Subject: guarded quadcopter for our piloting experiments

We are a university research group studying how people and learned controllers steer small aircraft from a live camera picture. We need a small quadcopter with guarded propellers, flown by radio through video goggles. We build and repair our own and use up about 50 a year.

It should have 3-inch propellers and a 145 mm motor diagonal, which our flight models assume. Ready to fly it may weigh 400 g at most. With its antenna on, it must fit a case compartment 260 mm long, 220 mm wide and 130 mm high.

We own the packs: four-cell lithium polymer, 14.8 V, 850 mAh, 50C, 34 x 63 x 31 mm, 95 g, with an XT60 plug (15.6 x 8.1 mm). One charge should give six minutes of ordinary flying. Some runs use a pack of the same width that is 90 g heavier; even then we want total thrust of twice the weight.

Our boards mount by M3 holes on a 30.5 mm square. The handsets work at 2.4 GHz. The goggles work at 5.8 GHz with circular polarisation, and our antennas use SMA. The camera must look ahead while the craft leans 10 to 20 degrees forward. We change settings by USB before most flights, without taking anything apart.

It flies outdoors in dry weather, up to 40 °C, over short grass and hard floors. It will hit walls and upright gate posts at 1 m/s, and the guards must spring back. A flat drop from 10 cm must not bring anything that turns onto the floor. Full throttle in flight until the pack is empty must not damage the electronics.

Students do the repairs with hex keys, pliers and a soldering iron.

The maker has a general prototype workshop with turning, milling, routing, laser cutting, bending, welding, several kinds of printing and finishing, plus board assemblers, moulders, casters and the usual catalogue suppliers.

# The design

I size for 340 g ready to fly, so each rotor carries 85 g in hover. With the heavier pack the craft weighs 430 g, or 4.2 N, and twice that is 8.4 N. I therefore want at least 2.1 N from each rotor and choose a motor and propeller for 2.4 N.

The 145 mm diagonal puts the motor axes at 51.3 mm from both centre lines, 102.5 mm apart. A 3-inch propeller sweeps a radius of about 38 mm. Guard openings of 80 mm leave 2 mm at the tip, and 22.5 mm of plate between neighbouring openings for a web.

## Keeping a wall off the blades

Full ducts are the obvious guard. Four nylon tubes 25 mm tall with 1 mm walls weigh π x 81 x 25 x 1 mm³ x 1.14 g/cm³ = 7 g each, 29 g in all. A second plate is no lighter than that, but the tubes catch side wind and shut the tools out. A single flat ring per rotor is lighter, but with the blades about 18 mm below it and 8 mm inside its edge, a wall that has pushed it in by 4 mm reaches the tip at a lean of 13 degrees away from it. The craft leans further when it brakes.

I use two flat plates, each with four rings, held 25 mm apart by twelve nylon posts of 0.6 g each. The blades turn between them. An upright wall meets both plates 8 mm outside the tips. The rings are 6 mm wide and 3 mm thick, and each has three posts. At 4 mm wide a ring would stand only 6 mm outside the tips and, hit alone, could give more than that. The price is open sides: a finger, a twig or a thin horizontal bar can get in. A light, stiff mesh must close them to fingers; its mass and drag have to be worked out. The rings stay open above and below, so hands must keep off until the handset's arming switch has stopped the motors.

The plates are PA6. Carbon fibre laminate is stiffer, but it conducts beside two radios and splits where nylon bends. A 195 mm mould makes no sense for 50 sets a year, so both plates are routed from 3 mm sheet. That asks for flat shapes, rounded inside corners and few depths. The upper plate needs work on both faces; the lower one has everything on its underside.

## Motors upside down

The motors could stand on the lower plate, but then their arms would lie in the fast outflow and their wires would tie the lower plate to the craft. I hang them shaft-down under the upper plate. The arms sit in the slower inflow, the lower rings stay open, and the lower plate comes off without a wire on it.

Each motor sits on a 20 mm pad with an 11 mm arm toward the middle and two 4 mm spokes. If the arm took the full 2.4 N alone over 40 mm, its stress would be 2.4 x 40 / (11 x 3² / 6) = 5.8 MPa, a tenth of what nylon bears.

The motor is a bought 1306 outrunner of 4,000 rpm a volt, driving the propeller directly. Ideal power for 2.4 N through a 76 mm disc is 36 W. At half that efficiency it is 71 W, which at 40,000 rpm takes 17 mN m. The motor gives 24 mN m at 10 A and 31 mN m at its 13 A peak. It runs on two 2 x 5 x 2.5 mm ball bearings, and thrust pushes the bell toward its base, so the retaining clip doesn't carry it.

The propeller studs end level with the lower plate's underside, so the craft needs feet. Four nylon cable ties, looped through slots in the lower plate, hold it 10 mm off the floor. They weigh 0.3 g each and are replaced in a minute.

## Pack above, boards below

The pack lies on a 1 mm rubber pad on the deck, under a 20 mm strap. The strap slots leave 34 mm between them, the pack's own width. The boards hang under the deck on nylon spacers at the 30.5 mm square, inside the cage.

Four separate speed controllers on the arms would cool well, but each would need its own heavy supply leads. One board for all four keeps those leads short. It measures 42 x 52 mm plus an inlet tab, and its rounded corners stay almost 4 mm outside the propeller circles.

One board also gathers the heat. I estimate a loss of 13 W at 37 A, so about 17 W at the 42.5 A that the pack gives steadily. A full pack then lasts 0.85 x 3600 / 42.5 = 72 s. Board, thermal pad and heat sink store about 20 J/K, so with no cooling at all they rise 17 x 72 / 20 = 61 K. The sink is finned 6061, 4 mm high, lowered in the middle for the strap. It lies 1 mm under the deck and 0.6 mm under the strap.

All four motors at their peak, with the electronics, draw 52.5 A. Shunts on the board report the current, and the flight controller must cut back to 42.5 A after 2 s. That limit is a firmware setting.

The flight controller hangs lowest. Its USB socket points down through a 46 mm hatch in the lower plate.

## Seeing and being heard

The camera looks up 15 degrees, the middle of the range asked for. Its PETG mount is printed and clips onto the two nose posts, so it needs no screws. The lens stays about 6 mm behind a flat wall that touches both front guards. The nose webs of both plates reach 2 mm past it, so a narrow gate post meets them first.

The video transmitter is tied to the tail web on a foam pad. A leaning coaxial stem carries three tilted copper lobes, a circularly polarised form, clear of the pack. The 2.4 GHz receiver sits on the right web, with its long aerial tied along a guard.

Motor leads run under the arms, each set through a tie. The battery leads rise through a 17.5 x 9.5 mm deck slot that the XT60 plug can pass. One tie lashes them to the deck and holds the receiver's lead up, away from the rear right propeller. Signal plugs differ in width by supply: the 5 V receiver plug is too wide for the 9 V sockets.

## Building and mending it

The upper plate is built first: motors, first spacers, pads, strap, then the speed controller with its sink and power leads. The motor leads are soldered to its open underside. The flight controller, plugs, posts, camera, radios and propellers follow. The lower plate closes the cage with twelve M3 screws, and the pack goes on last. A worn propeller comes out through the open lower ring, and a bent lower guard costs those twelve screws. A bent upper guard means a full rebuild. The flight controller's nuts are reached through the hatch.

## Check against the request

- **Propellers and diagonal:** met, 3-inch and 145 mm.
- **Case:** met. It is 194.5 mm wide, about 230 mm long and 116 mm high over the antenna, against 220, 260 and 130 mm.
- **Mass:** met as modelled, to be weighed with the changes. The pieces add up to an estimated 360 g, 20 g above my sizing mass, because solid nylon plates are heavy. The 38 g that I allow for the changes would make it 398 g, only 2 g under the limit.
- **Thrust:** 4 x 2.4 = 9.6 N, which is 2.2 times the weight at 360 + 90 g, and 2.0 times with another 38 g for the changes. To be tested on a thrust stand.
- **Six minutes:** missed by my sum. 14.8 x 0.85 = 12.6 Wh at a mean of 110 W is 6.9 minutes, but a fifth should stay in the cells, which leaves 5.5. That is at my sizing mass. At 398 g, with the changes, the mean rises to 110 x (398 / 340)^1.5 = 139 W, which leaves 4.3. To be tested. Question to the buyer: would four do?
- **Heavier pack:** the deck carries it in flight, since the arm's 5.8 MPa is at full thrust, whatever the pack weighs. The 10 cm drop must be tested with it too. Whether the 200 mm strap closes over a taller pack is to be tested.
- **Packs, boards, radio bands, SMA:** met, with a 34 x 63 x 31 mm pack on XT60, M3 holes on a 30.5 mm square, 2.4 GHz for the handset and 5.8 GHz through an SMA jack for the goggles. The circular polarisation is to be tested.
- **Camera angle:** met, 15 degrees, so the view stays within 5 degrees of level at either end of the range.
- **USB without dismantling:** met, by lifting the craft.
- **Wall at 1 m/s:** missed where the antenna strikes first; the rest is to be tested. With the heavier pack and 38 g for the changes, the bump holds 0.5 x 0.488 x 1² = 0.24 J. I estimate that one lower ring 4 mm wide would spring back from 0.3 J at 70 N. As a straight spring that is 8.6 mm of give, so this bump would push it in by 7.7 mm, and the blade would be only 6 mm away. At 6 mm wide the ring is about three times as stiff. One ring alone then gives about 4.4 mm, inside the 8 mm to the tip, and with half as much nylon again it springs back from about 0.45 J. A narrow gate post at the middle of the nose would strike the lens, 91 mm from the craft's middle, if the webs ended at 86 mm as they do elsewhere; the nose webs reach 93 mm. They are stiffer than a ring, so that bump is harder on posts and boards. A wall behind strikes the antenna first. The antenna needs a new place inside the rear guards, clear of the pack and its leads, and that has to be worked out. Still to be checked: that the upper web stays out of the camera's picture.
- **10 cm drop:** to be tested. I expect 5 to 7 mm of sag at the motors and 0.5 mm in the loops, out of 10 mm. A harder drop reaches the studs. So does grass over 10 mm tall, and from about 17 mm it meets the blades. To start from such grass the craft needs taller loops, within the 14 mm that the case leaves above the antenna. Question to the buyer: how short is the grass?
- **Full throttle at 40 °C:** to be tested. The sum above ends near 100 °C on the board, with the transistors some 20 K hotter, before any cooling by the rotors. Twice the charge in the heavier pack would end near 160 °C, so the flight controller also cuts all four throttles back while the board is above 100 °C, down to hovering if need be. The board's processors read their own temperature and report it along the throttle wires. This limit too is a firmware setting. It must not run at full throttle from a bench supply, which never empties.
- **Repairs with hand tools:** met, as every screw takes a 1.3 or 2 mm hex key, though the propeller nuts need an 8 mm grip.
- **50 a year:** met; nothing we make needs a mould.

There is no main fuse and the pack has no protection board. Pulling the XT60 isolates the craft, and a beeper warns of a low pack. The red lead needs a fuse that carries 42.5 A steadily and 52.5 A for 2 s, and blows on a short. Which one, and how it is held beside the pack, has to be worked out.

## What the cage and the battery lead still lack

The model that follows lacks three things asked for above: the mesh, the antenna's new place and the fuse. All three hold up its release. Together they may add 38 g at most, or the thrust falls below twice the weight with the heavier pack, and the craft must still fit its case. Those 38 g rest on my 2.4 N a rotor and leave nothing over, so the thrust must be measured before they are spent.

design.py (build123d, millimetres) builds the pieces and their assembly, and ends with product, the parts list, where each made piece names the folder of its shop programs. Its other words: bodies: what moves as one, the first standing still; joins: how the copies of a body hold; joints: a tree, each at 0 in the pose drawn; cables: drawn only; order: each copy with the way it comes from, and how far; show: about six seconds of the product at work; in_place: wound, tied or threaded where it sits; yearly: how many are made in a year; spec: the ratings, loads, sizes and flows of such a product; drives: what moves each axis; tools: tool points with their payload; balances: it walks, flies, swims or balances. Part 1 of 2:

FILE: design.py
"""A guarded 3-inch FPV quadcopter. The nose points to -y; the motors hang shaft-down under the upper plate."""
import math

from build123d import *


# ---------------------------------------------------------------- cage
DIAGONAL = 145
MOTOR_XY = DIAGONAL / 2 * math.cos(math.radians(45))
PLATE_T = 3
GAP = 25
HEAD_H = 1.65  # ISO 7380 M3
LEG_H, LEG_SPREAD = 10, 22  # four cable tie loops keep the propeller studs off the ground
Z_LOWER = LEG_H
Z_POST = Z_LOWER + PLATE_T
Z_UPPER = Z_POST + GAP
Z_DECK = Z_UPPER + PLATE_T
RING_IN, RING_OUT = 40, 46
POST_OUT, POST_IN = 83.5, 19.5
CORNER_BOSS_R, SIDE_BOSS_R = 5, 4.5
WEB_EDGE, NOSE_EDGE = 86, 93  # the nose webs reach past the lens, so that a gate post meets them first
BLEND_R = 2
EDGE_BREAK, SLOT_BREAK = 0.3, 0.6
M3_CLEAR, M2_CLEAR = 3.4, 2.4
M3_SINK = 6.8  # ISO 10642 head
M3_SEAT, M2_SEAT, SEAT_DEPTH = 6.2, 5.3, 1  # flat seats for the posts' button heads and the motor screws' washers
PAD_R, ARM_W, SPOKE_W, SPOKE_ANGLE = 10, 11, 4, 122
MOTOR_PCD = 12  # four M2, the usual pattern of 1306 motors
RELIEF_D, RELIEF_H = 6, 0.9  # room for the shaft's end
WEB_HOLE_D, WEB_HOLE_AT = 16, 69
SMALL_HOLE_D, SMALL_HOLE_AT = 8, 53
STACK = 30.5  # the 30.5 mm square of 36 mm flight stacks
STRAP_SLOT, STRAP_SLOT_AT = (22.4, 3.4), 18.7  # the pack stands between the slots, and narrows neither
POWER_SLOT, POWER_SLOT_AT = (17.5, 9.5), -42.5  # the XT60 passes it; the receiver covers its outer half
VIDEO_SLOT, VIDEO_SLOT_AT = (8, 5), 40
HATCH, HATCH_R = 46, 10  # opening under the boards, for the USB plug and the boot button
LEG_SLOT, LEG_SLOT_AT, LEG_SLOT_PITCH = (5, 1.5), 80, 10
POST_AF, POST_TAP = 5.5, 8
POSTS = [(sx * a, sy * b) for sx in (-1, 1) for sy in (-1, 1) for a, b in ((POST_OUT, POST_OUT), (POST_OUT, POST_IN), (POST_IN, POST_OUT))]
STACK_HOLES = [(sx * STACK / 2, sy * STACK / 2) for sx in (-1, 1) for sy in (-1, 1)]

# ---------------------------------------------------------------- rotors: name, side of x, side of y, turn seen from above (+1 anticlockwise), first blade's angle
ROTORS = [("rear right", -1, 1, -1, 115), ("front right", -1, -1, 1, -40), ("front left", 1, -1, -1, 240), ("rear left", 1, 1, 1, 20)]
# 1306 outrunner; heights run from its mounting face toward the propeller
MOTOR_D, MOTOR_H = 18, 15
BASE_H, BASE_ARM_W, BASE_RIM = 3, 4.4, 1
TUBE_D, TUBE_TOP = 6, 11.5
STATOR_D, STATOR_H, STATOR_Z, TEETH = 13, 6, 4.7, 9
YOKE_D, TOOTH_W, SHOE_T, SLOT_W = 7.6, 1.2, 0.45, 0.9
COIL_T, COIL_END = 0.75, 1
AIR_GAP, MAGNETS, MAGNET_ARC, MAGNET_H = 0.2, 12, 25, 6.6
RING_WALL, RING_Z, RING_TOP = 0.8, 3.6, 12.6
CAP_T, CAP_SPIGOT, CAP_WINDOW_D, CAP_WINDOW_AT = 1.6, 1, 9, 8.6
SHAFT_D, SHAFT_FROM, SHAFT_TO = 2, -0.5, 19
STUD_D, STUD_L = 5, 13  # M5 x 0.8 propeller stud
BEARING_D, BEARING_W, BEARING_RACE = 5, 2.5, 3.2  # MR52ZZ, 2 x 5 x 2.5
BEARING_Z = (0.7, TUBE_TOP - BEARING_W)
SHIM_D, SHIM_T = 3.1, 0.2
CLIP_GROOVE, CLIP_D, CLIP_T = 1.5, 4, 0.4  # DIN 6799 1.5
# 3 x 3 inch propeller: radius, chord, blade angle, thickness
HUB_D, HUB_H = 11, 6
BLADE = [(4, 6, 36, 1.8), (8, 8, 35, 1.5), (13, 10.8, 30, 1.3), (19, 12.5, 26, 1.1), (25, 12.3, 24, 1), (31, 10.5, 21, 0.8), (35.5, 7.6, 19, 0.7), (38, 4, 18, 0.5)]
NUT_AF, NUT_HEX, NUT_H = 8, 4.7, 6.2  # ISO 7040 M5
MOTOR_SCREW_L, MOTOR_HEAD, MOTOR_WASHER = 5, (3.5, 1.3), (5, 0.3)  # the tip ends inside the motor's base, 1 short of the coils

# ---------------------------------------------------------------- board stack
SPACER_AF, SPACER_H, SPACER_STUD = 5, 7, 6
BOARD_T, BOARD_HOLE = 1.6, 3.5
ESC_SIZE, ESC_R = (42, 52), 6
ESC_TAB_X, ESC_TAB_W, ESC_TAB_R = -29, 24, 2  # the inlet lies beyond the strap
FC_SIZE, FC_R = (36, 36), 2.5
Z_ESC = Z_UPPER - SPACER_H - BOARD_T
Z_FC = Z_ESC - SPACER_H - BOARD_T
CHANNEL_X, PHASE_PITCH, PHASE_Y, PHASE_HOLE = 5.85, 3.9, 24, 1.15
BATTERY_PAD_X, BATTERY_PAD_Y, BATTERY_HOLE = -26, 6.5, 3
CAP_D, CAP_L, CAP_PITCH, CAP_PAD_X, CAP_HOLE, CAP_WIRE = 10, 12.5, 5, -27, 0.8, 0.6
CAP_DROP = 3
# The heat sink lies on a soft pad over both rows of transistors, which sink into the pad by half; the four spacers stand in the corners of its waist
THERMAL_PAD = (23, 45, 2)
SINK_W, SINK_H, SINK_BASE, SINK_CORNER, SINK_NOTCH_R = 34, 4, 1.5, 1, 3.4
GROOVES, GROOVE_W, FIN_T = 15, 2, 1
FIN_PITCH = GROOVE_W + FIN_T
SINK_L = GROOVES * FIN_PITCH + FIN_T
TROUGH_W, TROUGH_DEPTH = 24, 1  # the middle fins are lower, so that the strap passes over them
Z_PAD = Z_ESC + BOARD_T
# JST SH side-entry sockets: ways, x, y, the angle that the mouth faces
SH_DEPTH, SH_H, SH_MOUTH, SH_BORE, SH_GRIP = 4.25, 2.9, 2.575, 3, 2
PLUG_TIGHT = 0.04
HARNESS_WAYS, RECEIVER_WAYS, VIDEO_WAYS = 7, 4, 3  # one width for each supply: the receiver's 5 V plug is too wide for the 9 V sockets
ESC_SOCKET = (HARNESS_WAYS, 17.7, 5.5, 0)
FC_SOCKETS = {"harness": (HARNESS_WAYS, 14.7, 5.5, 0), "receiver": (RECEIVER_WAYS, -14.7, 7.5, 180), "camera": (VIDEO_WAYS, 0, -14.7, 270), "video": (VIDEO_WAYS, 0, 14.7, 90)}
USB_AT, USB_MOUTH, USB_WALL, USB_H = (14.5, -5), (6.9, 1.85), 0.3, 5.5  # upright USB micro-B under the flight controller: its mouth looks down through the hatch

# ---------------------------------------------------------------- pack, strap and plug
GRIP_PAD, PAD_CORNER = (33.6, 58, 1), 3  # it covers the stack screws under the pack
PACK, PACK_R, PACK_Y, WRAP_T = (34, 63, 31), 3, -8, 0.3
PACK_WINDOW, PACK_WINDOW_R = (25, 25), 9
CELL, CELL_GAP = (32, 55, 7.1), 0.5
TAB_T = 1.2
Z_PACK = Z_DECK + GRIP_PAD[2]
Z_PACK_TOP = Z_PACK + PACK[2]
PACK_REAR = PACK_Y + PACK[1] / 2
BOOT, BOOT_AT = (9, 11, 8), (-10, Z_PACK_TOP - 1)
STRAP_W, STRAP_T = 20, 1.4
# The strap's rear edge is lifted by the leads that dive under it; its far side passes over the balance plug. Heights run from the pack's top.
STRAP_REAR = [(21.3, -14), (21.3, 2), (18, 9.5), (8, 9.5), (-3, 7), (-13, 3), (-17, -3)]
STRAP_FRONT = [(21.3, -14), (21.3, -1), (18.5, 3.5), (8, 3.5), (-3, 2.5), (-15.5, 0.3), (-17, -3)]
XT_W, XT_H, XT_CHAMFER, XT_PITCH = 15.6, 8.1, 2.6, 7.2  # XT60
XT_PLUG_L, XT_SOCKET_L, XT_NOSE_L, XT_WALL, XT_PIN = 15, 7, 7.5, 0.9, 3.5
XT_AT, XT_SLOPE = (13, 15, Z_PACK_TOP + 10.5), 31
SLEEVE_D, SLEEVE_L = 4.4, 3.5
SPLICE_D, SPLICE_L, SPLICE_BULGE, SPLICE_FROM = 3.9, 20, 0.25, 5  # a sleeve over the joint in each of the craft's leads
BALANCE_PLUG, BALANCE_Z = (4.3, 8, 14.5), Z_PACK_TOP - 7  # JST XH, five ways

# ---------------------------------------------------------------- camera
MOUNT_H, MOUNT_FRONT, MOUNT_BACK = GAP - 0.4, -86.8, -62  # the posts alone set the gap
CLIP_WALL, CLIP_SLIT, CLIP_LEAD_IN, CAMERA_PLAY = 1.35, 2.8, 0.4, 0.3
CLIP_GRIP = 0.2  # each slit, round clip springs open by so much on its post's corners, however the post is turned
CLIP_BORE = POST_AF / math.cos(math.radians(30)) - CLIP_GRIP
CLIP_R = CLIP_BORE / 2 + CLIP_WALL
MOUNT_WALL, CHEEK_T, CHEEK_FROM = 2.4, 2, -72
LENS_AT, LENS_TILT = (0, -81.5, Z_POST + 15.5), 15
BARREL_D, BARREL_L = 12, 9  # M12 x 0.5 board lens
LOCK_D, LOCK_H = 16, 2
LENS_D, LENS_FROM, LENS_TO, GLASS_D = 15, 2.5, 8, 9.5
HOLDER_W, HOLDER_L, SENSOR_T = 16, 10, 1.2

# ---------------------------------------------------------------- radio
RECEIVER, RECEIVER_X, CASE_WALL = (33, 22.4, 12), -60.5, 0.8
PIN_COLUMNS, COLUMN_PITCH, PIN_PITCH, PIN_BAY = 7, 3, 2.54, 8
SERVO_BAY = (2.7, 8)  # takes a JR servo plug, 2.54 x 7.8
SEAM, SEAM_Z = 0.3, 9.2
LABEL_RECESS, LABEL_RECESS_AT, END_PANEL = (20, 17, 0.2), -4, (19, 1.4, 0.4)
RECEIVER_PORT_AT, RECEIVER_BOARD_T = 12, 1  # the serial socket in its rear side
VTX, VTX_Y, VTX_PAD_T, SLEEVE_T = (20, 28, 6), 61, 2, 0.4
VTX_PAD = (VTX[0] - 2, VTX[1] - 2, VTX_PAD_T)
Z_VTX = Z_DECK + VTX_PAD_T
VTX_REAR = VTX_Y + VTX[1] / 2
SMA_D, SMA_AF, SMA_JACK_L, SMA_NUT_L, SMA_GRIP, SMA_ELBOW = 6.35, 8, 9.5, 8, 4, 6  # SMA, 1/4-36 UNS
Z_SMA = Z_VTX + 6
ELBOW_Y = 93
STEM_D, STEM_L, STEM_LEAN, STEM_SLEEVE_D, STEM_SLEEVE_L = 3.2, 53, 24, 4, 8
TIP_BEND, TIP_L, TIP_R = (-30, 15), 6.5, 6  # the stem is formed by hand, so that the lobes stand back from it
LOBES, LOBE_WIRE, LOBE_R, LOBE_ARC, LOBE_CORNER, LOBE_TWIST, LOBE_PHASE = 3, 0.8, 15, 100, 1.6, -45, 20  # each lobe is 1.06 waves long at 5.8 GHz
LOBE_REACH = math.sqrt((LOBE_R - LOBE_CORNER) ** 2 - LOBE_CORNER**2)  # where a leg ends
LOBE_SHORT = math.degrees(math.asin(LOBE_CORNER / (LOBE_R - LOBE_CORNER)))  # what a corner takes off the arc
FEED_D, FEED_H, FEED_GAP, LOBE_ROOT = 4.4, 3, 0.6, 1.6

# ---------------------------------------------------------------- cable ties: width, thickness, head
SMALL_TIE = (2.5, 0.9, (4.2, 4.4, 3.2))
LARGE_TIE = (3.2, 1, (6.5, 6.2, 4.5))
LEG_TIE = (3.6, 1.2, (6, 5.6, 4.4))
LEAD_TIE_X, LEAD_TIE_LEAN = -38, 37  # it lashes both battery leads to the deck, across the corner that they make with it, and holds the receiver's lead up, away from the propellers
RECEIVER_LEAD_X = LEAD_TIE_X - 2.5  # where that lead meets the deck's underside, inside the tie
ARM_TIE_AT, ARM_TIE_BOW = 28, 1
GUARD_TIE_ANGLES = (114, 69)
BAR_TIE_AT, BAR_TIE_ANGLE, BAR_TIE_SPAN = (-80.7, 14.3), 45, 18
RECEIVER_TIE_X = -54
VTX_TIE_Y = (52, 60)

# ---------------------------------------------------------------- wires
POWER_D, PHASE_D, SIGNAL_D, AERIAL_D = 3.3, 1.3, 0.8, 0.9

BOTTOM = (Align.CENTER, Align.CENTER, Align.MIN)
TOP = (Align.CENTER, Align.CENTER, Align.MAX)


def polar(r, angle, centre=(0, 0)):
    return (centre[0] + r * math.cos(math.radians(angle)), centre[1] + r * math.sin(math.radians(angle)))


def at(place, *point):
    return (place * Pos(*point)).position


def inward(sx, sy):
    """The angle of a motor's arm, from the motor toward the middle."""
    return math.degrees(math.atan2(-sy, -sx))


def web_half(at):
    """Half the width of a web between two ring openings, at that distance from the middle."""
    return MOTOR_XY - math.sqrt(RING_IN**2 - (abs(at) - MOTOR_XY) ** 2)


# ================================================================ cage
def plate_outline():
    """Four guard rings, each drawn out to its three posts, joined by webs."""
    with BuildSketch() as outline:
        Rectangle(2 * WEB_EDGE, 2 * WEB_EDGE)
        Rectangle(2 * MOTOR_XY, NOSE_EDGE, align=(Align.CENTER, Align.MAX))
        with GridLocations(2 * MOTOR_XY, 2 * MOTOR_XY, 2, 2):
            Circle(RING_OUT)
        for post in POSTS:
            centre = (math.copysign(MOTOR_XY, post[0]), math.copysign(MOTOR_XY, post[1]))
            boss = CORNER_BOSS_R if abs(post[0]) == abs(post[1]) else SIDE_BOSS_R
            way = math.degrees(math.atan2(post[1] - centre[1], post[0] - centre[0]))
            spread = math.degrees(math.acos((RING_OUT - boss) / math.dist(post, centre)))
            Polygon(centre, polar(RING_OUT, way - spread, centre), polar(boss, way - spread, post), polar(boss, way + spread, post), polar(RING_OUT, way + spread, centre), align=None)
            with Locations(post):
                Circle(boss)
        fillet([corner for corner in outline.vertices() if min(abs(corner.X), abs(corner.Y)) < POST_IN - SIDE_BOSS_R / 2 or abs(corner.Y + NOSE_EDGE) < 0.01], BLEND_R)
    return outline.sketch


def ring_windows():
    """The three openings round a motor pad; the arm lies along +x."""
    with BuildSketch() as windows:
        Circle(RING_IN)
        Circle(PAD_R, mode=Mode.SUBTRACT)
        for angle, width in ((0, ARM_W), (SPOKE_ANGLE, SPOKE_W), (-SPOKE_ANGLE, SPOKE_W)):
            Rectangle(RING_OUT, width, rotation=angle, align=(Align.MIN, Align.CENTER), mode=Mode.SUBTRACT)
        fillet(windows.vertices(), BLEND_R)
    return windows.sketch


def deck_slots():
    """For the strap, the battery leads and the transmitter's lead."""
    with BuildSketch() as slots:
        with GridLocations(2 * STRAP_SLOT_AT, 0, 2, 1):
            SlotOverall(*STRAP_SLOT, rotation=90)
        with Locations((POWER_SLOT_AT, 0)):
            RectangleRounded(*POWER_SLOT, BLEND_R)
        with Locations((0, VIDEO_SLOT_AT)):
            SlotOverall(*VIDEO_SLOT)
    return slots.sketch


MOTOR_AXES = [(sx * MOTOR_XY, sy * MOTOR_XY) for _, sx, sy, _, _ in ROTORS]
MOTOR_HOLES = [polar(MOTOR_PCD / 2, 90 * k, axis) for axis in MOTOR_AXES for k in range(4)]
DECK_HOLES = [polar(SMALL_HOLE_AT, angle) for angle in (-90, 0, 90)]  # the power slot stands in place of the fourth


def make_upper_plate():
    outline, windows, slots = plate_outline(), ring_windows(), deck_slots()
    with BuildPart() as plate:
        with BuildSketch():
            add(outline)
            for _, sx, sy, _, _ in ROTORS:
                with Locations(Location((sx * MOTOR_XY, sy * MOTOR_XY), inward(sx, sy))):
                    add(windows, mode=Mode.SUBTRACT)
            with PolarLocations(WEB_HOLE_AT, 4):
                Circle(WEB_HOLE_D / 2, mode=Mode.SUBTRACT)
            with Locations(*DECK_HOLES):
                Circle(SMALL_HOLE_D / 2, mode=Mode.SUBTRACT)
        extrude(amount=PLATE_T)
        chamfer(plate.faces().sort_by(Axis.Z)[-1].edges(), EDGE_BREAK)
        extrude(slots, PLATE_T, dir=(0, 0, 1), mode=Mode.SUBTRACT)
        chamfer(plate.edges(Select.LAST).filter_by(Plane.XY), SLOT_BREAK)
        with Locations(Plane.XY.offset(PLATE_T)):
            with Locations(*POSTS):
                CounterBoreHole(M3_CLEAR / 2, M3_SEAT / 2, SEAT_DEPTH)
            with Locations(*STACK_HOLES):
                CounterSinkHole(M3_CLEAR / 2, M3_SINK / 2, counter_sink_angle=90)
            with Locations(*MOTOR_HOLES):
                CounterBoreHole(M2_CLEAR / 2, M2_SEAT / 2, SEAT_DEPTH)
        with Locations(*MOTOR_AXES):
            Cylinder(RELIEF_D / 2, RELIEF_H, align=BOTTOM, mode=Mode.SUBTRACT)
    return plate.part


def hatch():
    with BuildSketch() as opening:
        RectangleRounded(HATCH, HATCH, HATCH_R)
    return opening.sketch


def make_lower_plate():
    outline, opening = plate_outline(), hatch()
    with BuildPart() as plate:
        with BuildSketch():
            add(outline)
            add(opening, mode=Mode.SUBTRACT)
            with Locations(*MOTOR_AXES):
                Circle(RING_IN, mode=Mode.SUBTRACT)
            with PolarLocations(WEB_HOLE_AT, 4):
                Circle(WEB_HOLE_D / 2, mode=Mode.SUBTRACT)
            with PolarLocations(SMALL_HOLE_AT, 4):
                Circle(SMALL_HOLE_D / 2, mode=Mode.SUBTRACT)
        extrude(amount=PLATE_T)
        chamfer(plate.faces().sort_by(Axis.Z)[0].edges(), EDGE_BREAK)
        with BuildSketch():
            with PolarLocations(LEG_SLOT_AT, 4):
                with GridLocations(0, LEG_SLOT_PITCH, 1, 2):
                    SlotOverall(*LEG_SLOT)
        extrude(amount=PLATE_T, mode=Mode.SUBTRACT)
        with Locations(*[Location((x, y, 0), (180, 0, 0)) for x, y in POSTS]):
            CounterBoreHole(M3_CLEAR / 2, M3_SEAT / 2, SEAT_DEPTH)
    return plate.part


def hexagon(across_flats):
    with BuildSketch() as section:
        RegularPolygon(across_flats / 2, 6, major_radius=False)
    return section.sketch


def make_post():
    with BuildPart() as post:
        extrude(hexagon(POST_AF), GAP)
        with Locations((0, 0, 0), (0, 0, GAP - POST_TAP)):
            Cylinder(1.5, POST_TAP, align=BOTTOM, mode=Mode.SUBTRACT)
    return post.part


def make_spacer():
    """Tapped end up at z = 0, stud down."""
    with BuildPart() as spacer:
        extrude(hexagon(SPACER_AF), -SPACER_H)
        Cylinder(1.5, SPACER_H + SPACER_STUD, align=TOP)
        Cylinder(1.5, SPACER_STUD, align=TOP, mode=Mode.SUBTRACT)
    return spacer.part


def make_stack_nut():
    with BuildPart() as nut:
        extrude(hexagon(5.5), 2.4)
        Hole(1.5)
    return nut.part


def make_button_screw():
    """ISO 7380 M3 x 8."""
    socket = hexagon(2)
    with BuildPart() as screw:
        with BuildSketch(Plane.XZ):
            with BuildLine():
                Polyline((1.3, HEAD_H), (0, HEAD_H), (0, -8), (1.15, -8), (1.5, -7.65), (1.5, 0), (2.85, 0), (2.85, 0.25))
                RadiusArc((2.85, 0.25), (1.3, HEAD_H), -3)
            make_face()
        revolve(axis=Axis.Z)
        with BuildSketch(Plane.XY.offset(HEAD_H)):
            add(socket)
        extrude(amount=-1.1, mode=Mode.SUBTRACT)
    return screw.part


def make_sunk_screw(d, length, key):
    """ISO 10642: the head is 2.24 d across."""
    socket = hexagon(key)
    with BuildPart() as screw:
        with BuildSketch(Plane.XZ):
            Polygon((0, 0), (0, -length), (0.4 * d, -length), (d / 2, 0.1 * d - length), (d / 2, -0.62 * d), (1.12 * d, 0), align=None)
        revolve(axis=Axis.Z)
        extrude(socket, -0.4 * d, mode=Mode.SUBTRACT)
    return screw.part


def make_motor_screw():
    """M2 button head with its captive washer, which bears on z = 0."""
    socket, (head_d, head_h), (washer_d, washer_t) = hexagon(1.3), MOTOR_HEAD, MOTOR_WASHER
    top, tip = washer_t + head_h, washer_t - MOTOR_SCREW_L
    with BuildPart() as screw:
        with BuildSketch(Plane.XZ):
            with BuildLine():
                Polyline((0.9, top), (0, top), (0, tip), (0.8, tip), (1, tip + 0.2), (1, 0), (washer_d / 2, 0), (washer_d / 2, washer_t), (head_d / 2, washer_t), (head_d / 2, washer_t + 0.3))
                RadiusArc((head_d / 2, washer_t + 0.3), (0.9, top), -1.8)
            make_face()
        revolve(axis=Axis.Z)
        with BuildSketch(Plane.XY.offset(top)):
            add(socket)
        extrude(amount=-0.8, mode=Mode.SUBTRACT)
    return screw.part


# ================================================================ rotors
def make_tube(outer, inner, height, z=0):
    with BuildPart() as tube:
        with BuildSketch(Plane.XY.offset(z)):
            Circle(outer / 2)
            Circle(inner / 2, mode=Mode.SUBTRACT)
        extrude(amount=height)
    return tube.part


def make_motor_base():
    """A cross with a rim and the bearing tube; the leads leave by a notch along +x."""
    with BuildPart() as base:
        with BuildSketch():
            Circle(MOTOR_D / 2)
            Circle(MOTOR_D / 2 - BASE_RIM, mode=Mode.SUBTRACT)
            Circle(YOKE_D / 2)
            with PolarLocations(0, 2, 45, 180):
                SlotOverall(MOTOR_D - BASE_RIM, BASE_ARM_W)
            with PolarLocations(MOTOR_PCD / 2, 4, 45):
                Circle(1, mode=Mode.SUBTRACT)
        extrude(amount=BASE_H)
        Cylinder(TUBE_D / 2, TUBE_TOP, align=BOTTOM)
        Cylinder(YOKE_D / 2, STATOR_Z - COIL_END - 0.4, align=BOTTOM)
        Hole(BEARING_D / 2 - 0.4)
        Cylinder(BEARING_D / 2, BEARING_Z[0] + BEARING_W, align=BOTTOM, mode=Mode.SUBTRACT)
        with Locations((0, 0, TUBE_TOP)):
            Cylinder(BEARING_D / 2, BEARING_W, align=TOP, mode=Mode.SUBTRACT)
        with Locations((MOTOR_D / 2, 0, 0)):
            Box(4, 3 * PHASE_D + 0.8, PHASE_D + 0.7, align=BOTTOM, mode=Mode.SUBTRACT)
    return base.part


def make_motor_stator():
    with BuildPart() as stator:
        with BuildSketch(Plane.XY.offset(STATOR_Z)):
            Circle(STATOR_D / 2)
            Circle(STATOR_D / 2 - SHOE_T, mode=Mode.SUBTRACT)
            with PolarLocations(STATOR_D / 2, TEETH, 180 / TEETH):
                Rectangle(2, SLOT_W, mode=Mode.SUBTRACT)
            with PolarLocations(0, TEETH):
                Rectangle(STATOR_D / 2 - SHOE_T / 2, TOOTH_W, align=(Align.MIN, Align.CENTER))
            Circle(YOKE_D / 2)
            Circle(TUBE_D / 2, mode=Mode.SUBTRACT)
        extrude(amount=STATOR_H)
    return stator.part


def make_motor_winding():
    """Nine coils, and the ring of crossovers that links them on the base's side."""
    first, last = YOKE_D / 2 + 0.1, STATOR_D / 2 - SHOE_T - 0.25
    with BuildPart() as coil:
        with BuildSketch(Plane.YZ.offset(first)):
            with Locations((0, STATOR_Z + STATOR_H / 2)):
                RectangleRounded(TOOTH_W + 2 * COIL_T, STATOR_H + 2 * COIL_END, 1)
                Rectangle(TOOTH_W, STATOR_H, mode=Mode.SUBTRACT)
        extrude(amount=last - first)
    crossovers = make_tube(2 * first + 1.6, 2 * first + 0.4, 0.5, STATOR_Z - COIL_END + 0.1)
    with BuildPart() as winding:
        with PolarLocations(0, TEETH):
            add(coil.part)
        add(crossovers)
    return winding.part


def make_motor_magnet():
    inner, outer = STATOR_D / 2 + AIR_GAP, MOTOR_D / 2 - RING_WALL
    with BuildPart() as magnet:
        with BuildSketch(Plane.XZ):
            with Locations(((inner + outer) / 2, STATOR_Z + STATOR_H / 2)):
                Rectangle(outer - inner, MAGNET_H)
        revolve(axis=Axis.Z, revolution_arc=MAGNET_ARC)
    return magnet.part


def make_motor_bell():
    """The three-spoke cap with its propeller stud."""
    rim, spigot, under, end = MOTOR_D / 2, MOTOR_D / 2 - RING_WALL, MOTOR_H - CAP_T, MOTOR_H + STUD_L
    with BuildPart() as bell:
        with BuildSketch(Plane.XZ):
            Polygon((SHAFT_D / 2, TUBE_TOP), (SHIM_D / 2, TUBE_TOP), (SHIM_D / 2, TUBE_TOP + 0.4), (STUD_D / 2, under), (spigot - 1.8, under), (spigot - 0.8, RING_TOP), (spigot - 0.8, RING_TOP - CAP_SPIGOT),
                    (spigot, RING_TOP - CAP_SPIGOT), (spigot, RING_TOP), (rim, RING_TOP), (rim, under), (HUB_D / 2 + 0.5, MOTOR_H), (STUD_D / 2, MOTOR_H), (STUD_D / 2, end - 0.5), (STUD_D / 2 - 0.5, end),
                    (0, end), (0, SHAFT_TO), (SHAFT_D / 2, SHAFT_TO), align=None)
        revolve(axis=Axis.Z)
        with BuildSketch(Plane.XY.offset(RING_TOP)):
            with PolarLocations(CAP_WINDOW_AT, 3):
                Circle(CAP_WINDOW_D / 2)
            Circle(spigot - 0.6, mode=Mode.INTERSECT)
        extrude(amount=MOTOR_H - RING_TOP, mode=Mode.SUBTRACT)
    return bell.part


def make_motor_shaft():
    groove = make_tube(SHAFT_D + 1, CLIP_GROOVE, CLIP_T, BEARING_Z[0] - SHIM_T - CLIP_T)
    with BuildPart() as shaft:
        with Locations((0, 0, SHAFT_FROM)):
            Cylinder(SHAFT_D / 2, SHAFT_TO - SHAFT_FROM, align=BOTTOM)
        chamfer(shaft.edges().filter_by(GeomType.CIRCLE), 0.2)
        add(groove, mode=Mode.SUBTRACT)
    return shaft.part


def make_motor_clip():
    with BuildPart() as clip:
        with BuildSketch(Plane.XY.offset(BEARING_Z[0] - SHIM_T - CLIP_T)):
            Circle(CLIP_D / 2)
            Circle(CLIP_GROOVE / 2, mode=Mode.SUBTRACT)
            Polygon((0, 0), polar(CLIP_D, -40), polar(CLIP_D, 40), align=None, mode=Mode.SUBTRACT)
        extrude(amount=CLIP_T)
    return clip.part


def make_propeller(turn):
    """Three blades that blow downward when they turn that way; the hub's upper face is z = 0."""
    with BuildPart() as blade:
        for radius, chord, angle, thick in BLADE:
            with BuildSketch(Plane.YZ.offset(radius)):
                with BuildLine(Location((0, -HUB_H / 2 - 0.3), turn * angle)):
                    nose, tail = turn * chord / 2, -turn * chord / 2
                    Spline((tail, 0.1), (0.3 * tail, 0.75 * thick), (0.4 * nose, 0.85 * thick), (0.9 * nose, 0.4 * thick), (nose, 0), (0.85 * nose, -0.2 * thick), (0, -0.1 * thick), (tail, -0.1))
                    Line((tail, -0.1), (tail, 0.1))
                make_face()
        loft()
    with BuildPart() as propeller:
        Cylinder(HUB_D / 2, HUB_H, align=TOP)
        with PolarLocations(0, 3):
            add(blade.part)
        Hole(STUD_D / 2 + 0.05)
    return propeller.part


def make_propeller_nut():
    section = hexagon(NUT_AF)
    with BuildPart() as nut:
        with BuildSketch(Plane.XZ):
            Polygon((STUD_D / 2, 0), (NUT_AF / 2, 0), (4.7, 0.5), (4.7, NUT_HEX - 0.5), (NUT_AF / 2, NUT_HEX), (3.75, NUT_HEX), (3.75, NUT_H - 0.6), (3.2, NUT_H), (STUD_D / 2, NUT_H), align=None)
        revolve(axis=Axis.Z)
        extrude(section, NUT_H, mode=Mode.INTERSECT)
    return nut.part


# ================================================================ boards
def phase_pads(sx, sy):
    return [(sx * (CHANNEL_X + k * PHASE_PITCH), sy * PHASE_Y) for k in (-1, 0, 1)]


def speed_controller_outline():
    with BuildSketch() as outline:
        RectangleRounded(*ESC_SIZE, ESC_R)
        Rectangle(-ESC_TAB_X, ESC_TAB_W, align=(Align.MAX, Align.CENTER))
        fillet(outline.vertices().filter_by_position(Axis.Y, -ESC_TAB_W / 2 - 1, ESC_TAB_W / 2 + 1), ESC_TAB_R)
    return outline.sketch


def flight_controller_outline():
    with BuildSketch() as outline:
        RectangleRounded(*FC_SIZE, FC_R)
    return outline.sketch


def make_speed_controller():
    outline = speed_controller_outline()
    with BuildPart() as board:
        extrude(outline, BOARD_T)
        with Locations(*STACK_HOLES):
            Hole(BOARD_HOLE / 2)
        with Locations(*[pad for _, sx, sy, _, _ in ROTORS for pad in phase_pads(sx, sy)]):
            Hole(PHASE_HOLE / 2)
        with Locations((BATTERY_PAD_X, BATTERY_PAD_Y), (BATTERY_PAD_X, -BATTERY_PAD_Y)):
            Hole(BATTERY_HOLE / 2)
        with Locations((CAP_PAD_X, CAP_PITCH / 2), (CAP_PAD_X, -CAP_PITCH / 2)):
            Hole(CAP_HOLE / 2)
    return board.part


def make_flight_controller():
    outline = flight_controller_outline()
    with BuildPart() as board:
        extrude(outline, BOARD_T)
        with Locations(*STACK_HOLES):
            Hole(BOARD_HOLE / 2)
    return board.part


def make_heat_sink():
    """Fins along x on a waisted plate; z = 0 is the face on the pad."""
    with BuildPart() as sink:
        with BuildSketch() as outline:
            Rectangle(SINK_W, SINK_L)
            with GridLocations(STACK + SINK_W, 0, 2, 1):
                RectangleRounded(SINK_W + 2 * SINK_NOTCH_R, STACK + 2 * SINK_NOTCH_R, SINK_NOTCH_R, mode=Mode.SUBTRACT)
            fillet([corner for corner in outline.vertices() if abs(corner.X) > SINK_W / 2 - SINK_CORNER], SINK_CORNER)
        extrude(amount=SINK_H)
        with Locations((0, 0, SINK_H)):
            Box(SINK_W, TROUGH_W, TROUGH_DEPTH, align=TOP, mode=Mode.SUBTRACT)
            with GridLocations(0, FIN_PITCH, 1, GROOVES):
                Box(SINK_W, GROOVE_W, SINK_H - SINK_BASE, align=TOP, mode=Mode.SUBTRACT)
    return sink.part


def make_capacitor():
    """It lies against the board's edge; its legs are bent up into the pads. z = 0 is the board's underside."""
    drop, reach = CAP_DROP, CAP_PAD_X - ESC_TAB_X
    with BuildPart() as capacitor:
        with BuildSketch(Plane.YZ.offset(-reach)):
            with Locations((0, -drop)):
                Circle(CAP_D / 2)
        extrude(amount=-CAP_L)
        fillet(capacitor.edges().filter_by(GeomType.CIRCLE), 0.6)
        for y in (-CAP_PITCH / 2, CAP_PITCH / 2):
            with BuildLine():
                FilletPolyline((-reach, y, -drop), (0, y, -drop), (0, y, BOARD_T + 0.5), radius=1)
            with BuildSketch(Plane.YZ.offset(-reach)):
                with Locations((y, -drop)):
                    Circle(CAP_WIRE / 2)
            sweep()
    return capacitor.part


def sh_nose(ways, tight=0):
    """The keyed section of a JST SH plug."""
    with BuildSketch() as nose:
        with Locations((0, SH_H / 2)):
            Rectangle(ways + 0.4 + tight, 1.8 + tight)
        with Locations((0, SH_H / 2 - 0.5)):
            Rectangle(ways + 1.1, 0.8)
    return nose.sketch


def make_socket(ways):
    """JST SH, side entry; the mouth faces +x."""
    nose = sh_nose(ways)
    with BuildPart() as socket:
        with Locations((SH_MOUTH - SH_DEPTH / 2, 0, 0)):
            Box(SH_DEPTH, ways + 2, SH_H, align=BOTTOM)
        with BuildSketch(Plane.YZ.offset(SH_MOUTH)):
            add(nose)
        extrude(amount=-SH_BORE, mode=Mode.SUBTRACT)
    return socket.part


def make_plug(ways):
    nose = sh_nose(ways, PLUG_TIGHT)
    with BuildPart() as plug:
        with BuildSketch(Plane.YZ.offset(SH_MOUTH)):
            add(nose)
        extrude(amount=-SH_BORE)
        with Locations((SH_MOUTH + SH_GRIP / 2, 0, SH_H / 2)):
            Box(SH_GRIP, ways + 2, SH_H - 0.4)
    return plug.part


def usb_section(grow):
    """USB micro-B: two corners are cut off, so that the plug goes in one way only."""
    with BuildSketch() as section:
        Rectangle(USB_MOUTH[0] + 2 * grow, USB_MOUTH[1] + 2 * grow)
        chamfer(section.vertices().group_by(Axis.Y)[0], 0.75 + 0.6 * grow)
    return section.sketch


def make_usb_socket():
    """Shell and tongue, standing on z = 0; its solder legs are left off"""
    shell, mouth = usb_section(USB_WALL), usb_section(0)
    with BuildPart() as socket:
        extrude(shell, USB_H)
        with BuildSketch(Plane.XY.offset(USB_H)):
            add(mouth)
        extrude(amount=-3.5, mode=Mode.SUBTRACT)
        with Locations((0, 0.35, 0)):
            Box(5, 0.6, USB_H - 0.8, align=BOTTOM)
    return socket.part


# ================================================================ pack
def make_pad(size):
    with BuildPart() as pad:
        with BuildSketch():
            RectangleRounded(size[0], size[1], PAD_CORNER)
        extrude(amount=size[2])
    return pad.part


def make_grip_pad():
    return make_pad(GRIP_PAD)


def make_transmitter_pad():
    return make_pad(VTX_PAD)


def make_thermal_pad():
    return make_pad(THERMAL_PAD)


def make_pack_wrap():
    """Shrink wrap about the pack's middle; it leaves a rounded window over the end card."""
    with BuildPart() as wrap:
        Box(*PACK)
        fillet(wrap.edges(), PACK_R)
        with BuildPart(mode=Mode.SUBTRACT) as room:
            Box(*(size - 2 * WRAP_T for size in PACK))
            fillet(room.edges(), PACK_R - WRAP_T)
        with BuildSketch(Plane.XZ.offset(PACK[1] / 2)):
            RectangleRounded(*PACK_WINDOW, PACK_WINDOW_R)
        extrude(amount=-1, mode=Mode.SUBTRACT)
    return wrap.part


def make_pack_plate(thickness):
    """The end card or the tab board: it stands across the pack, from y = 0 rearward."""
    with BuildPart() as card:
        with BuildSketch(Plane.XZ):
            RectangleRounded(PACK[0] - 2 * PACK_R, PACK[2] - 2 * PACK_R, 1)
        extrude(amount=-thickness)
    return card.part


def make_pack_cell():
    """A pouch cell from y = 0 rearward, with its sealed end and two tabs."""
    with BuildPart() as cell:
        Box(*CELL, align=(Align.CENTER, Align.MIN, Align.CENTER))
        fillet(cell.edges(), 2)
        with Locations((0, CELL[1], 0)):
            Box(CELL[0] - 4, 2.5, 0.6, align=(Align.CENTER, Align.MIN, Align.CENTER))
            with GridLocations(12, 0, 2, 1):
                Box(6, PACK[1] - 2 * WRAP_T - 2 * TAB_T - CELL[1], 0.3, align=(Align.CENTER, Align.MIN, Align.CENTER))
    return cell.part


def make_pack_boot():
    with BuildPart() as boot:
        Box(*BOOT, align=(Align.CENTER, Align.MIN, Align.CENTER))
        fillet(boot.edges().filter_by(Axis.Y) + boot.edges().group_by(Axis.Y)[-1], 3)
    return boot.part


def make_balance_plug():
    with BuildPart() as plug:
        Box(*BALANCE_PLUG)
        with Locations(Plane.XZ.offset(BALANCE_PLUG[1] / 2)):
            with GridLocations(0, 2.5, 1, 5):
                Box(1.2, 1.2, 5, align=TOP, mode=Mode.SUBTRACT)
    return plug.part


def xt_section(inset=0):
    """XT60: the two corners on the minus side are cut off, so that it goes together one way only."""
    with BuildSketch() as section:
        Rectangle(XT_W - 2 * inset, XT_H - 2 * inset)
        chamfer(section.vertices().group_by(Axis.X)[0], XT_CHAMFER - 0.6 * inset)
    return section.sketch


def make_xt_plug():
    """The craft's half: z runs from its back into the shroud with the two pins."""
    outer, inner = xt_section(), xt_section(XT_WALL)
    with BuildPart() as plug:
        extrude(outer, XT_PLUG_L)
        with BuildSketch(Plane.XY.offset(XT_PLUG_L)):
            add(inner)
        extrude(amount=-XT_NOSE_L, mode=Mode.SUBTRACT)
        with GridLocations(XT_PITCH, 0, 2, 1):
            Cylinder(XT_PIN / 2, XT_PLUG_L - 1, align=BOTTOM)
        with Locations((1, 0, 4)):
            with GridLocations(0, XT_H, 1, 2):
                Box(9, 1, 4.5, mode=Mode.SUBTRACT)
        with Locations(Plane.XZ * Pos(1, 4, 0)):
            with GridLocations(2, 0, 4, 1):
                Box(0.8, 4.5, XT_H - 0.2)  # ribs for the fingers
    return plug.part


def make_xt_socket():
    """The pack's half, on the same origin as the plug."""
    outer, inner = xt_section(), xt_section(XT_WALL)
    with BuildPart() as socket:
        with BuildSketch(Plane.XY.offset(XT_PLUG_L)):
            add(outer)
        extrude(amount=XT_SOCKET_L)
        with BuildSketch(Plane.XY.offset(XT_PLUG_L)):
            add(inner)
            with GridLocations(XT_PITCH, 0, 2, 1):
                Circle((XT_PIN - PLUG_TIGHT) / 2, mode=Mode.SUBTRACT)
        extrude(amount=-XT_NOSE_L)
        with Locations((1, 0, XT_PLUG_L + XT_SOCKET_L / 2)):
            with GridLocations(0, XT_H, 1, 2):
                Box(9, 1, 4.5, mode=Mode.SUBTRACT)
    return socket.part


def make_sleeve():
    with BuildPart() as sleeve:
        Cylinder(SLEEVE_D / 2, SLEEVE_L, align=BOTTOM)
        chamfer(sleeve.edges().sort_by(Axis.Z)[-1], (SLEEVE_D - POWER_D) / 2)
    return sleeve.part


def make_splice_sleeve():
    """Shrunk over a soldered joint, which swells its middle."""
    bore, skin, swell = POWER_D / 2, SPLICE_D / 2, SPLICE_D / 2 + SPLICE_BULGE
    with BuildPart() as sleeve:
        with BuildSketch(Plane.XZ):
            with BuildLine():
                Polyline((skin, 0.2 * SPLICE_L), (skin, 0), (bore, 0), (bore, SPLICE_L), (skin, SPLICE_L), (skin, 0.8 * SPLICE_L))
                ThreePointArc((skin, 0.8 * SPLICE_L), (swell, SPLICE_L / 2), (skin, 0.2 * SPLICE_L))
            make_face()
        revolve(axis=Axis.Z)
    return sleeve.part


def strap_fill(grow):
    """What the strap goes round, grown by so much."""
    side = PACK[0] / 2
    with BuildPart() as fill:
        for y, arch in ((STRAP_W / 2, STRAP_REAR), (-STRAP_W / 2, STRAP_FRONT)):
            with BuildSketch(Plane.XZ.offset(-y)) as loop:
                Polygon((-side, Z_UPPER), (side, Z_UPPER), (side, Z_PACK + PACK_R), *((x, Z_PACK_TOP + z) for x, z in arch), align=None)
                fillet(loop.vertices().filter_by_position(Axis.Y, Z_PACK_TOP - PACK_R - 1, 2 * Z_PACK_TOP), 3)
                if grow:
                    offset(amount=grow)
        loft(ruled=True)
    return fill.part


def make_strap():
    """In the craft's own coordinates: under the deck, up through both slots, and over the pack."""
    outside, inside = strap_fill(STRAP_T), strap_fill(0)
    with BuildPart() as strap:
        add(outside)
        add(inside, mode=Mode.SUBTRACT)
    return strap.part


# ================================================================ camera
def lens_plane(floor=0):
    """z along the optical axis, from the front of the mount's wall."""
    return Plane((LENS_AT[0], LENS_AT[1], LENS_AT[2] - floor), x_dir=(1, 0, 0), z_dir=(0, *polar(1, 180 - LENS_TILT)))


def make_camera_mount():
    """Two spring clips for the nose posts, a tilted wall for the lens, and cheeks that keep the camera square."""
    wall, cheek = lens_plane(Z_POST), HOLDER_W / 2 + CAMERA_PLAY + CHEEK_T
    shoulder, clip_back, nose_posts = POST_IN - CLIP_R / 2, CLIP_R - POST_OUT, [(-POST_IN, -POST_OUT), (POST_IN, -POST_OUT)]
    with BuildPart() as mount:
        with BuildSketch():
            with Locations((0, -POST_OUT)):
                SlotCenterToCenter(2 * POST_IN, 2 * CLIP_R)
            with Locations((0, MOUNT_FRONT)):
                Rectangle(2 * POST_OUT, CLIP_R, align=(Align.CENTER, Align.MAX), mode=Mode.SUBTRACT)
            Polygon((shoulder, clip_back), (shoulder - 2, CHEEK_FROM - 3), (cheek, CHEEK_FROM), (cheek, MOUNT_BACK), (-cheek, MOUNT_BACK), (-cheek, CHEEK_FROM), (2 - shoulder, CHEEK_FROM - 3),
                    (-shoulder, clip_back), align=None)
        extrude(amount=MOUNT_H)
        with Locations(*[(x, y, MOUNT_H) for x, y in nose_posts]):
            CounterSinkHole(CLIP_BORE / 2, CLIP_BORE / 2 + CLIP_LEAD_IN, counter_sink_angle=60)
        with Locations(*nose_posts):
            Box(CLIP_SLIT, CLIP_R, MOUNT_H, align=(Align.CENTER, Align.MAX, Align.MIN), mode=Mode.SUBTRACT)
        with Locations(wall):
            Box(2 * (POST_IN - CLIP_R), 3 * GAP, GAP, align=BOTTOM, mode=Mode.SUBTRACT)
        with Locations(wall.offset(-MOUNT_WALL)):
            Box(2 * (cheek - CHEEK_T), 3 * GAP, 2 * GAP, align=TOP, mode=Mode.SUBTRACT)
        with BuildSketch(wall):  # a teardrop prints without support
            radius = BARREL_D / 2 + CAMERA_PLAY
            Circle(radius)
            Polygon(polar(radius, 45), (radius * (math.sqrt(2) - 1.1), 1.1 * radius), (radius * (1.1 - math.sqrt(2)), 1.1 * radius), polar(radius, 135), align=None)
        extrude(amount=-MOUNT_WALL, mode=Mode.SUBTRACT)
    return mount.part


def make_lens_holder():
    with BuildPart() as holder:
        with BuildSketch(Plane.XY.offset(-MOUNT_WALL)):
            RectangleRounded(HOLDER_W, HOLDER_W, 1)
            Circle(BARREL_D / 2, mode=Mode.SUBTRACT)
        extrude(amount=-HOLDER_L)
    return holder.part


def make_sensor_board():
    with BuildPart() as board:
        with Locations((0, 0, -MOUNT_WALL - HOLDER_L)):
            Box(HOLDER_W, HOLDER_W, SENSOR_T, align=TOP)
            Box(6, 6, 1, align=BOTTOM)
    return board.part


def make_lens():
    with BuildPart() as lens:
        with BuildSketch(Plane.XZ):
            Polygon((2, -BARREL_L), (BARREL_D / 2, -BARREL_L), (BARREL_D / 2, LENS_FROM), (LENS_D / 2, LENS_FROM), (LENS_D / 2, LENS_TO - 0.6), (LENS_D / 2 - 0.6, LENS_TO), (LENS_D / 2 - 1.6, LENS_TO),
                    (GLASS_D / 2 - 0.5, LENS_TO - 0.9), (GLASS_D / 2 - 0.5, LENS_TO - 1.4), (GLASS_D / 2, LENS_TO - 1.4), (GLASS_D / 2, LENS_TO - 3), (GLASS_D / 2 - 1, LENS_TO - 3), align=None)
        revolve(axis=Axis.Z)
    return lens.part


def make_lens_glass():
    with BuildPart() as glass:
        with BuildSketch(Plane.XZ):
            with BuildLine():
                Polyline((0, LENS_TO - 0.4), (0, LENS_TO - 3), (GLASS_D / 2, LENS_TO - 3), (GLASS_D / 2, LENS_TO - 1.4), (GLASS_D / 2 - 0.5, LENS_TO - 1.4))
                TangentArc((0, LENS_TO - 0.4), (GLASS_D / 2 - 0.5, LENS_TO - 1.4), tangent=(1, 0))
            make_face()
        revolve(axis=Axis.Z)
    return glass.part


def make_lock_ring():
    with BuildPart() as ring:
        with BuildSketch():
            Circle(LOCK_D / 2)
            with PolarLocations(LOCK_D / 2 + 0.2, 24):
                Circle(0.5, mode=Mode.SUBTRACT)
            Circle(BARREL_D / 2, mode=Mode.SUBTRACT)
        extrude(amount=LOCK_H)
    return ring.part


# ================================================================ radio
RECEIVER_PORT = Location((RECEIVER_PORT_AT, RECEIVER[1] / 2 - SH_MOUTH, CASE_WALL + RECEIVER_BOARD_T), 90)


def make_receiver_case():
    """Hollow, with a bay for each servo plug in its outer end, the seam of its lid, and a window for the serial socket."""
    length, width, height = RECEIVER
    with BuildPart() as case:
        Box(*RECEIVER, align=BOTTOM)
        fillet(case.edges(), 0.6)
        with Locations((CASE_WALL / 2, 0, CASE_WALL)):
            Box(length - 3 * CASE_WALL, width - 2 * CASE_WALL, height - 2 * CASE_WALL, align=BOTTOM, mode=Mode.SUBTRACT)
        with Locations((-length / 2, 0, CASE_WALL)):
            with GridLocations(0, COLUMN_PITCH, 1, PIN_COLUMNS):
                Box(2 * PIN_BAY, *SERVO_BAY, align=BOTTOM, mode=Mode.SUBTRACT)
        with BuildSketch(Plane.XY.offset(SEAM_Z)):
            Rectangle(length + 1, width + 1)
            RectangleRounded(length - SEAM, width - SEAM, 0.5, mode=Mode.SUBTRACT)
        extrude(amount=SEAM, mode=Mode.SUBTRACT)
        with Locations((-length / 2, 0, (SEAM_Z + height) / 2)):
            Box(2 * END_PANEL[2], *END_PANEL[:2], mode=Mode.SUBTRACT)
        with BuildSketch(Plane.XY.offset(height)):
            with Locations((LABEL_RECESS_AT, 0)):
                RectangleRounded(*LABEL_RECESS[:2], 1)
        extrude(amount=-LABEL_RECESS[2], mode=Mode.SUBTRACT)
        with Locations(RECEIVER_PORT * Pos(SH_MOUTH, 0, -0.1)):
            Box(3 * CASE_WALL, RECEIVER_WAYS + 2.2, SH_H + 0.2, align=BOTTOM, mode=Mode.SUBTRACT)
    return case.part


def make_receiver_board():
    length, width, _ = RECEIVER
    header = PIN_BAY - length / 2
    with BuildPart() as board:
        with Locations((header, 0, CASE_WALL)):
            Box(length - PIN_BAY - CASE_WALL, width - 2 * CASE_WALL, RECEIVER_BOARD_T, align=(Align.MIN, Align.CENTER, Align.MIN))
            Box(PIN_PITCH, width - 2 * CASE_WALL, SERVO_BAY[1], align=(Align.MIN, Align.CENTER, Align.MIN))
        with Locations((4, -1, CASE_WALL + RECEIVER_BOARD_T)):
            Box(13, 13, 2, align=BOTTOM)
        with BuildSketch(Plane.YZ.offset(header)):
            with Locations((0, CASE_WALL + SERVO_BAY[1] / 2)):
                with GridLocations(COLUMN_PITCH, PIN_PITCH, PIN_COLUMNS, 3):
                    Rectangle(0.64, 0.64)
        extrude(amount=1 - PIN_BAY)
    return board.part


def make_transmitter_sleeve():
    with BuildPart() as sleeve:
        with BuildSketch(Plane.XZ):
            with Locations((0, VTX[2] / 2)):
                RectangleRounded(VTX[0], VTX[2], 1.5)
                RectangleRounded(VTX[0] - 2 * SLEEVE_T, VTX[2] - 2 * SLEEVE_T, 0.3, mode=Mode.SUBTRACT)
        extrude(amount=VTX[1] / 2, both=True)
    return sleeve.part


def make_transmitter_board():
    """Board, shield can and the lead's socket."""
    with BuildPart() as board:
        with Locations((0, 0, SLEEVE_T)):
            Box(VTX[0] - 2 * SLEEVE_T - 0.6, VTX[1], 1.6, align=BOTTOM)
        with Locations((0, 3, SLEEVE_T)):
            Box(VTX[0] - 3, VTX[1] - 6, VTX[2] - 2 * SLEEVE_T, align=BOTTOM)
        with Locations((0, 2 - VTX[1] / 2, SLEEVE_T)):
            Box(8, 4, 4.5, align=BOTTOM)
    return board.part


def make_sma_jack():
    with BuildPart() as jack:
        Box(SMA_D, SMA_D, 2, align=BOTTOM)
        Cylinder(SMA_D / 2, SMA_JACK_L, align=BOTTOM)
    return jack.part

def make_sma_plug():
    """Coupling nut and right-angle body, on the jack's origin; the stem leaves along -y, leaning to +z."""
    start, elbow = SMA_JACK_L - SMA_GRIP, ELBOW_Y - VTX_REAR
    section = hexagon(SMA_AF)
    with BuildPart() as plug:
        with BuildSketch(Plane.XY.offset(start)):
            add(section)
        extrude(amount=SMA_NUT_L)
        chamfer(plug.edges().filter_by(Plane.XY), 0.4)
        with Locations((0, 0, start)):
            Cylinder(2.4, elbow - start, align=BOTTOM)
            Cylinder(SMA_D / 2, SMA_GRIP, align=BOTTOM, mode=Mode.SUBTRACT)
        with Locations(Location((0, 0, elbow), (90 - STEM_LEAN, 0, 0))):
            Box(SMA_ELBOW, SMA_ELBOW, SMA_ELBOW)
    return plug.part


TIP_PLACE = Pos(0, 0, STEM_L) * Rot(0, TIP_BEND[1], 0) * Rot(TIP_BEND[0], 0, 0) * Pos(0, 0, TIP_L)


def make_antenna_stem():
    """Semi-rigid coaxial cable with a sleeve at each end; z = 0 is the middle of the elbow."""
    foot = SMA_ELBOW / 2
    with BuildPart() as stem:
        with BuildLine():
            FilletPolyline((0, 0, foot), (0, 0, STEM_L), at(TIP_PLACE, 0, 0, -FEED_GAP / 2 - FEED_H), radius=TIP_R)
        with BuildSketch(Plane.XY.offset(foot)):
            Circle(STEM_D / 2)
        sweep()
        with Locations((0, 0, foot), (0, 0, STEM_L - STEM_SLEEVE_L - 2.5)):
            Cylinder(STEM_SLEEVE_D / 2, STEM_SLEEVE_L, align=BOTTOM)
    return stem.part


def make_antenna_lobe():
    """Two radial legs and an arc, flat in XY, about the feed point."""
    half = LOBE_ARC / 2
    with BuildPart() as lobe:
        with BuildLine() as path:
            for side in (-1, 1):
                leg = Line(polar(LOBE_ROOT, side * half), polar(LOBE_REACH, side * half))
                TangentArc(leg @ 1, polar(LOBE_R, side * (half - LOBE_SHORT)), tangent=leg % 1)
            CenterArc((0, 0), LOBE_R, LOBE_SHORT - half, 2 * (half - LOBE_SHORT))
        with BuildSketch(Plane((*polar(LOBE_ROOT, -half), 0), z_dir=(*polar(1, -half), 0))):
            Circle(LOBE_WIRE / 2)
        sweep(path=path.wire())
    return lobe.part


LOBE_PLACES = [Rot(0, 0, LOBE_PHASE + k * 360 / LOBES) * Rot(LOBE_TWIST, 0, 0) for k in range(LOBES)]


def make_antenna_feed():
    """The stem's tinned tip: shield below and core above the dielectric, with a seat in the solder for each leg."""
    with BuildPart() as feed:
        with Locations((0, 0, FEED_GAP / 2), (0, 0, -FEED_GAP / 2 - FEED_H)):
            Cylinder(FEED_D / 2, FEED_H, align=BOTTOM)
        fillet(feed.edges().sort_by(Axis.Z)[-1], 1)
        Cylinder(1.2, FEED_GAP)
        for place in LOBE_PLACES:
            with BuildSketch(Plane(place)):
                for side in (-1, 1):
                    end = polar(LOBE_ROOT, side * LOBE_ARC / 2)
                    heel, toe = (polar(way * (LOBE_WIRE / 2 + 0.02), side * (LOBE_ARC / 2 + 90), end) for way in (1, -1))
                    corners = [heel, toe, (FEED_D, toe[1]), polar(FEED_D, side * LOBE_ARC / 2, heel)]
                    Polygon(*corners[::side], align=None)
            extrude(amount=LOBE_WIRE / 2 + 0.02, both=True, mode=Mode.SUBTRACT)
    return feed.part


# ================================================================ cable ties
def tie_loop(*corners):
    with BuildSketch() as loop:
        Polygon(*corners, align=None)
    return loop.sketch


def make_tie(kind, loop, head_at, head_turn=0):
    """A band pulled round the loop (x, z), with its head at a point of the band and the tail cut off short."""
    width, thick, head = kind
    with BuildPart() as tie:
        with BuildSketch(Plane.XZ):
            add(loop)
            offset(amount=thick)
            add(loop, mode=Mode.SUBTRACT)
        extrude(amount=width / 2, both=True)
        with BuildPart() as lock:
            with Locations(Location((head_at[0], 0, head_at[1]), (0, head_turn, 0))):
                Box(*head, align=BOTTOM)
                fillet(lock.edges(), 0.35 * head[2])
                Box(thick, width - 0.6, head[2] + 0.3, align=BOTTOM)
    return tie.part


def make_arm_tie():
    half, leads = ARM_W / 2, 1.5 * PHASE_D + 0.3
    bow = [(half * k / 3, PLATE_T + ARM_TIE_BOW * (1 - (k / 3) ** 2)) for k in range(3, -4, -1)]
    return make_tie(SMALL_TIE, tie_loop((-half, 0), (-leads, -PHASE_D - 0.3), (leads, -PHASE_D - 0.3), (half, 0), *bow), (0, -PHASE_D - 0.3), 180)


def make_guard_tie(span):
    """Round a band of that width, and the aerial that lies on it."""
    half, top = span / 2, PLATE_T + AERIAL_D + 0.3
    return make_tie(SMALL_TIE, tie_loop((-half, 0), (half, 0), (half, PLATE_T), (1, top), (-1, top), (-half, PLATE_T)), (0, top))


def make_box_tie(distance, width, height, head_x):
    """Round a web at that distance from the middle, and the box that stands on it."""
    half, top = web_half(distance + LARGE_TIE[0] / 2), PLATE_T + height
    return make_tie(LARGE_TIE, tie_loop((-half, 0), (half, 0), (half, PLATE_T), (width / 2, top), (-width / 2, top), (-half, PLATE_T)), (head_x, top))


def make_lead_tie():
    """Aslant round both battery leads, the rail beside their slot and the receiver's lead under that rail; x = 0 is the middle of the slot."""
    lean, half = math.radians(LEAD_TIE_LEAN), SMALL_TIE[0] / 2
    rise, reach = (PLATE_T / 2 + half * math.sin(lean)) / math.cos(lean), PLATE_T / 2 * math.tan(lean) + half / math.cos(lean)
    near, far = POWER_SLOT[1] / 2 - 2 * POWER_D - 0.3, web_half(LEAD_TIE_X + reach)
    under_lead = [(FC_SOCKETS["receiver"][2] + side * RECEIVER_WAYS / 2, -rise - SIGNAL_D / math.cos(lean)) for side in (-1, 1)]
    return make_tie(SMALL_TIE, tie_loop((near, 1 - rise), (near + 1, -rise), *under_lead, (far, -rise), (far, rise), (near + 1, rise), (near, rise - 1)), ((POWER_SLOT[1] / 2 + far) / 2, rise))


def make_landing_loop():
    """Over the bar between two slots, and spread under the plate, on which its shoulders bear."""
    thick = LEG_TIE[1]
    with BuildSketch() as loop:
        with Locations((0, -LEG_H / 2)):
            SlotOverall(LEG_SPREAD - 2 * thick, LEG_H - 2 * thick)
            Rectangle(LEG_SLOT_PITCH - LEG_SLOT[1], LEG_H / 2 + PLATE_T, align=(Align.CENTER, Align.MIN))
        fillet([corner for corner in loop.vertices() if abs(corner.X) < LEG_SLOT_PITCH / 2 and corner.Y < 0], thick + 0.2)
    return make_tie(LEG_TIE, loop.sketch, (0, PLATE_T))


# ================================================================ places
def motor_place(sx, sy):
    """Shaft down, with the leads' notch toward the middle."""
    return Location((sx * MOTOR_XY, sy * MOTOR_XY, Z_UPPER), inward(sx, sy)) * Rot(180, 0, 0)


def socket_place(socket, z):
    return Location((socket[1], socket[2], z + BOARD_T), socket[3])


MOTORS = [motor_place(sx, sy) for _, sx, sy, _, _ in ROTORS]
PROPELLERS = [Location((sx * MOTOR_XY, sy * MOTOR_XY, Z_UPPER - MOTOR_H), angle) for _, sx, sy, _, angle in ROTORS]
HARNESS_SOCKETS = [socket_place(ESC_SOCKET, Z_ESC), socket_place(FC_SOCKETS["harness"], Z_FC)]
SERIAL_SOCKET = socket_place(FC_SOCKETS["receiver"], Z_FC)
VIDEO_SOCKETS = [socket_place(FC_SOCKETS[use], Z_FC) for use in ("camera", "video")]
RECEIVER_PLACE = Pos(RECEIVER_X, 0, Z_DECK)
RECEIVER_SOCKET = RECEIVER_PLACE * RECEIVER_PORT
PACK_PLACE = Pos(0, PACK_Y, Z_PACK + PACK[2] / 2)
PACK_INSIDE = PACK[1] / 2 - WRAP_T
XT_PLACE = Location(XT_AT, (XT_SLOPE - 90, 0, 0))
CAMERA_PLACE = lens_plane().location
SMA_PLACE = Location((0, VTX_REAR, Z_SMA), (-90, 0, 0))
STEM_PLACE = Location((0, ELBOW_Y, Z_SMA), (-STEM_LEAN, 0, 0))
FEED_PLACE = STEM_PLACE * TIP_PLACE
REAR_RIGHT = (-MOTOR_XY, MOTOR_XY)
GUARD_R = (RING_IN + RING_OUT) / 2
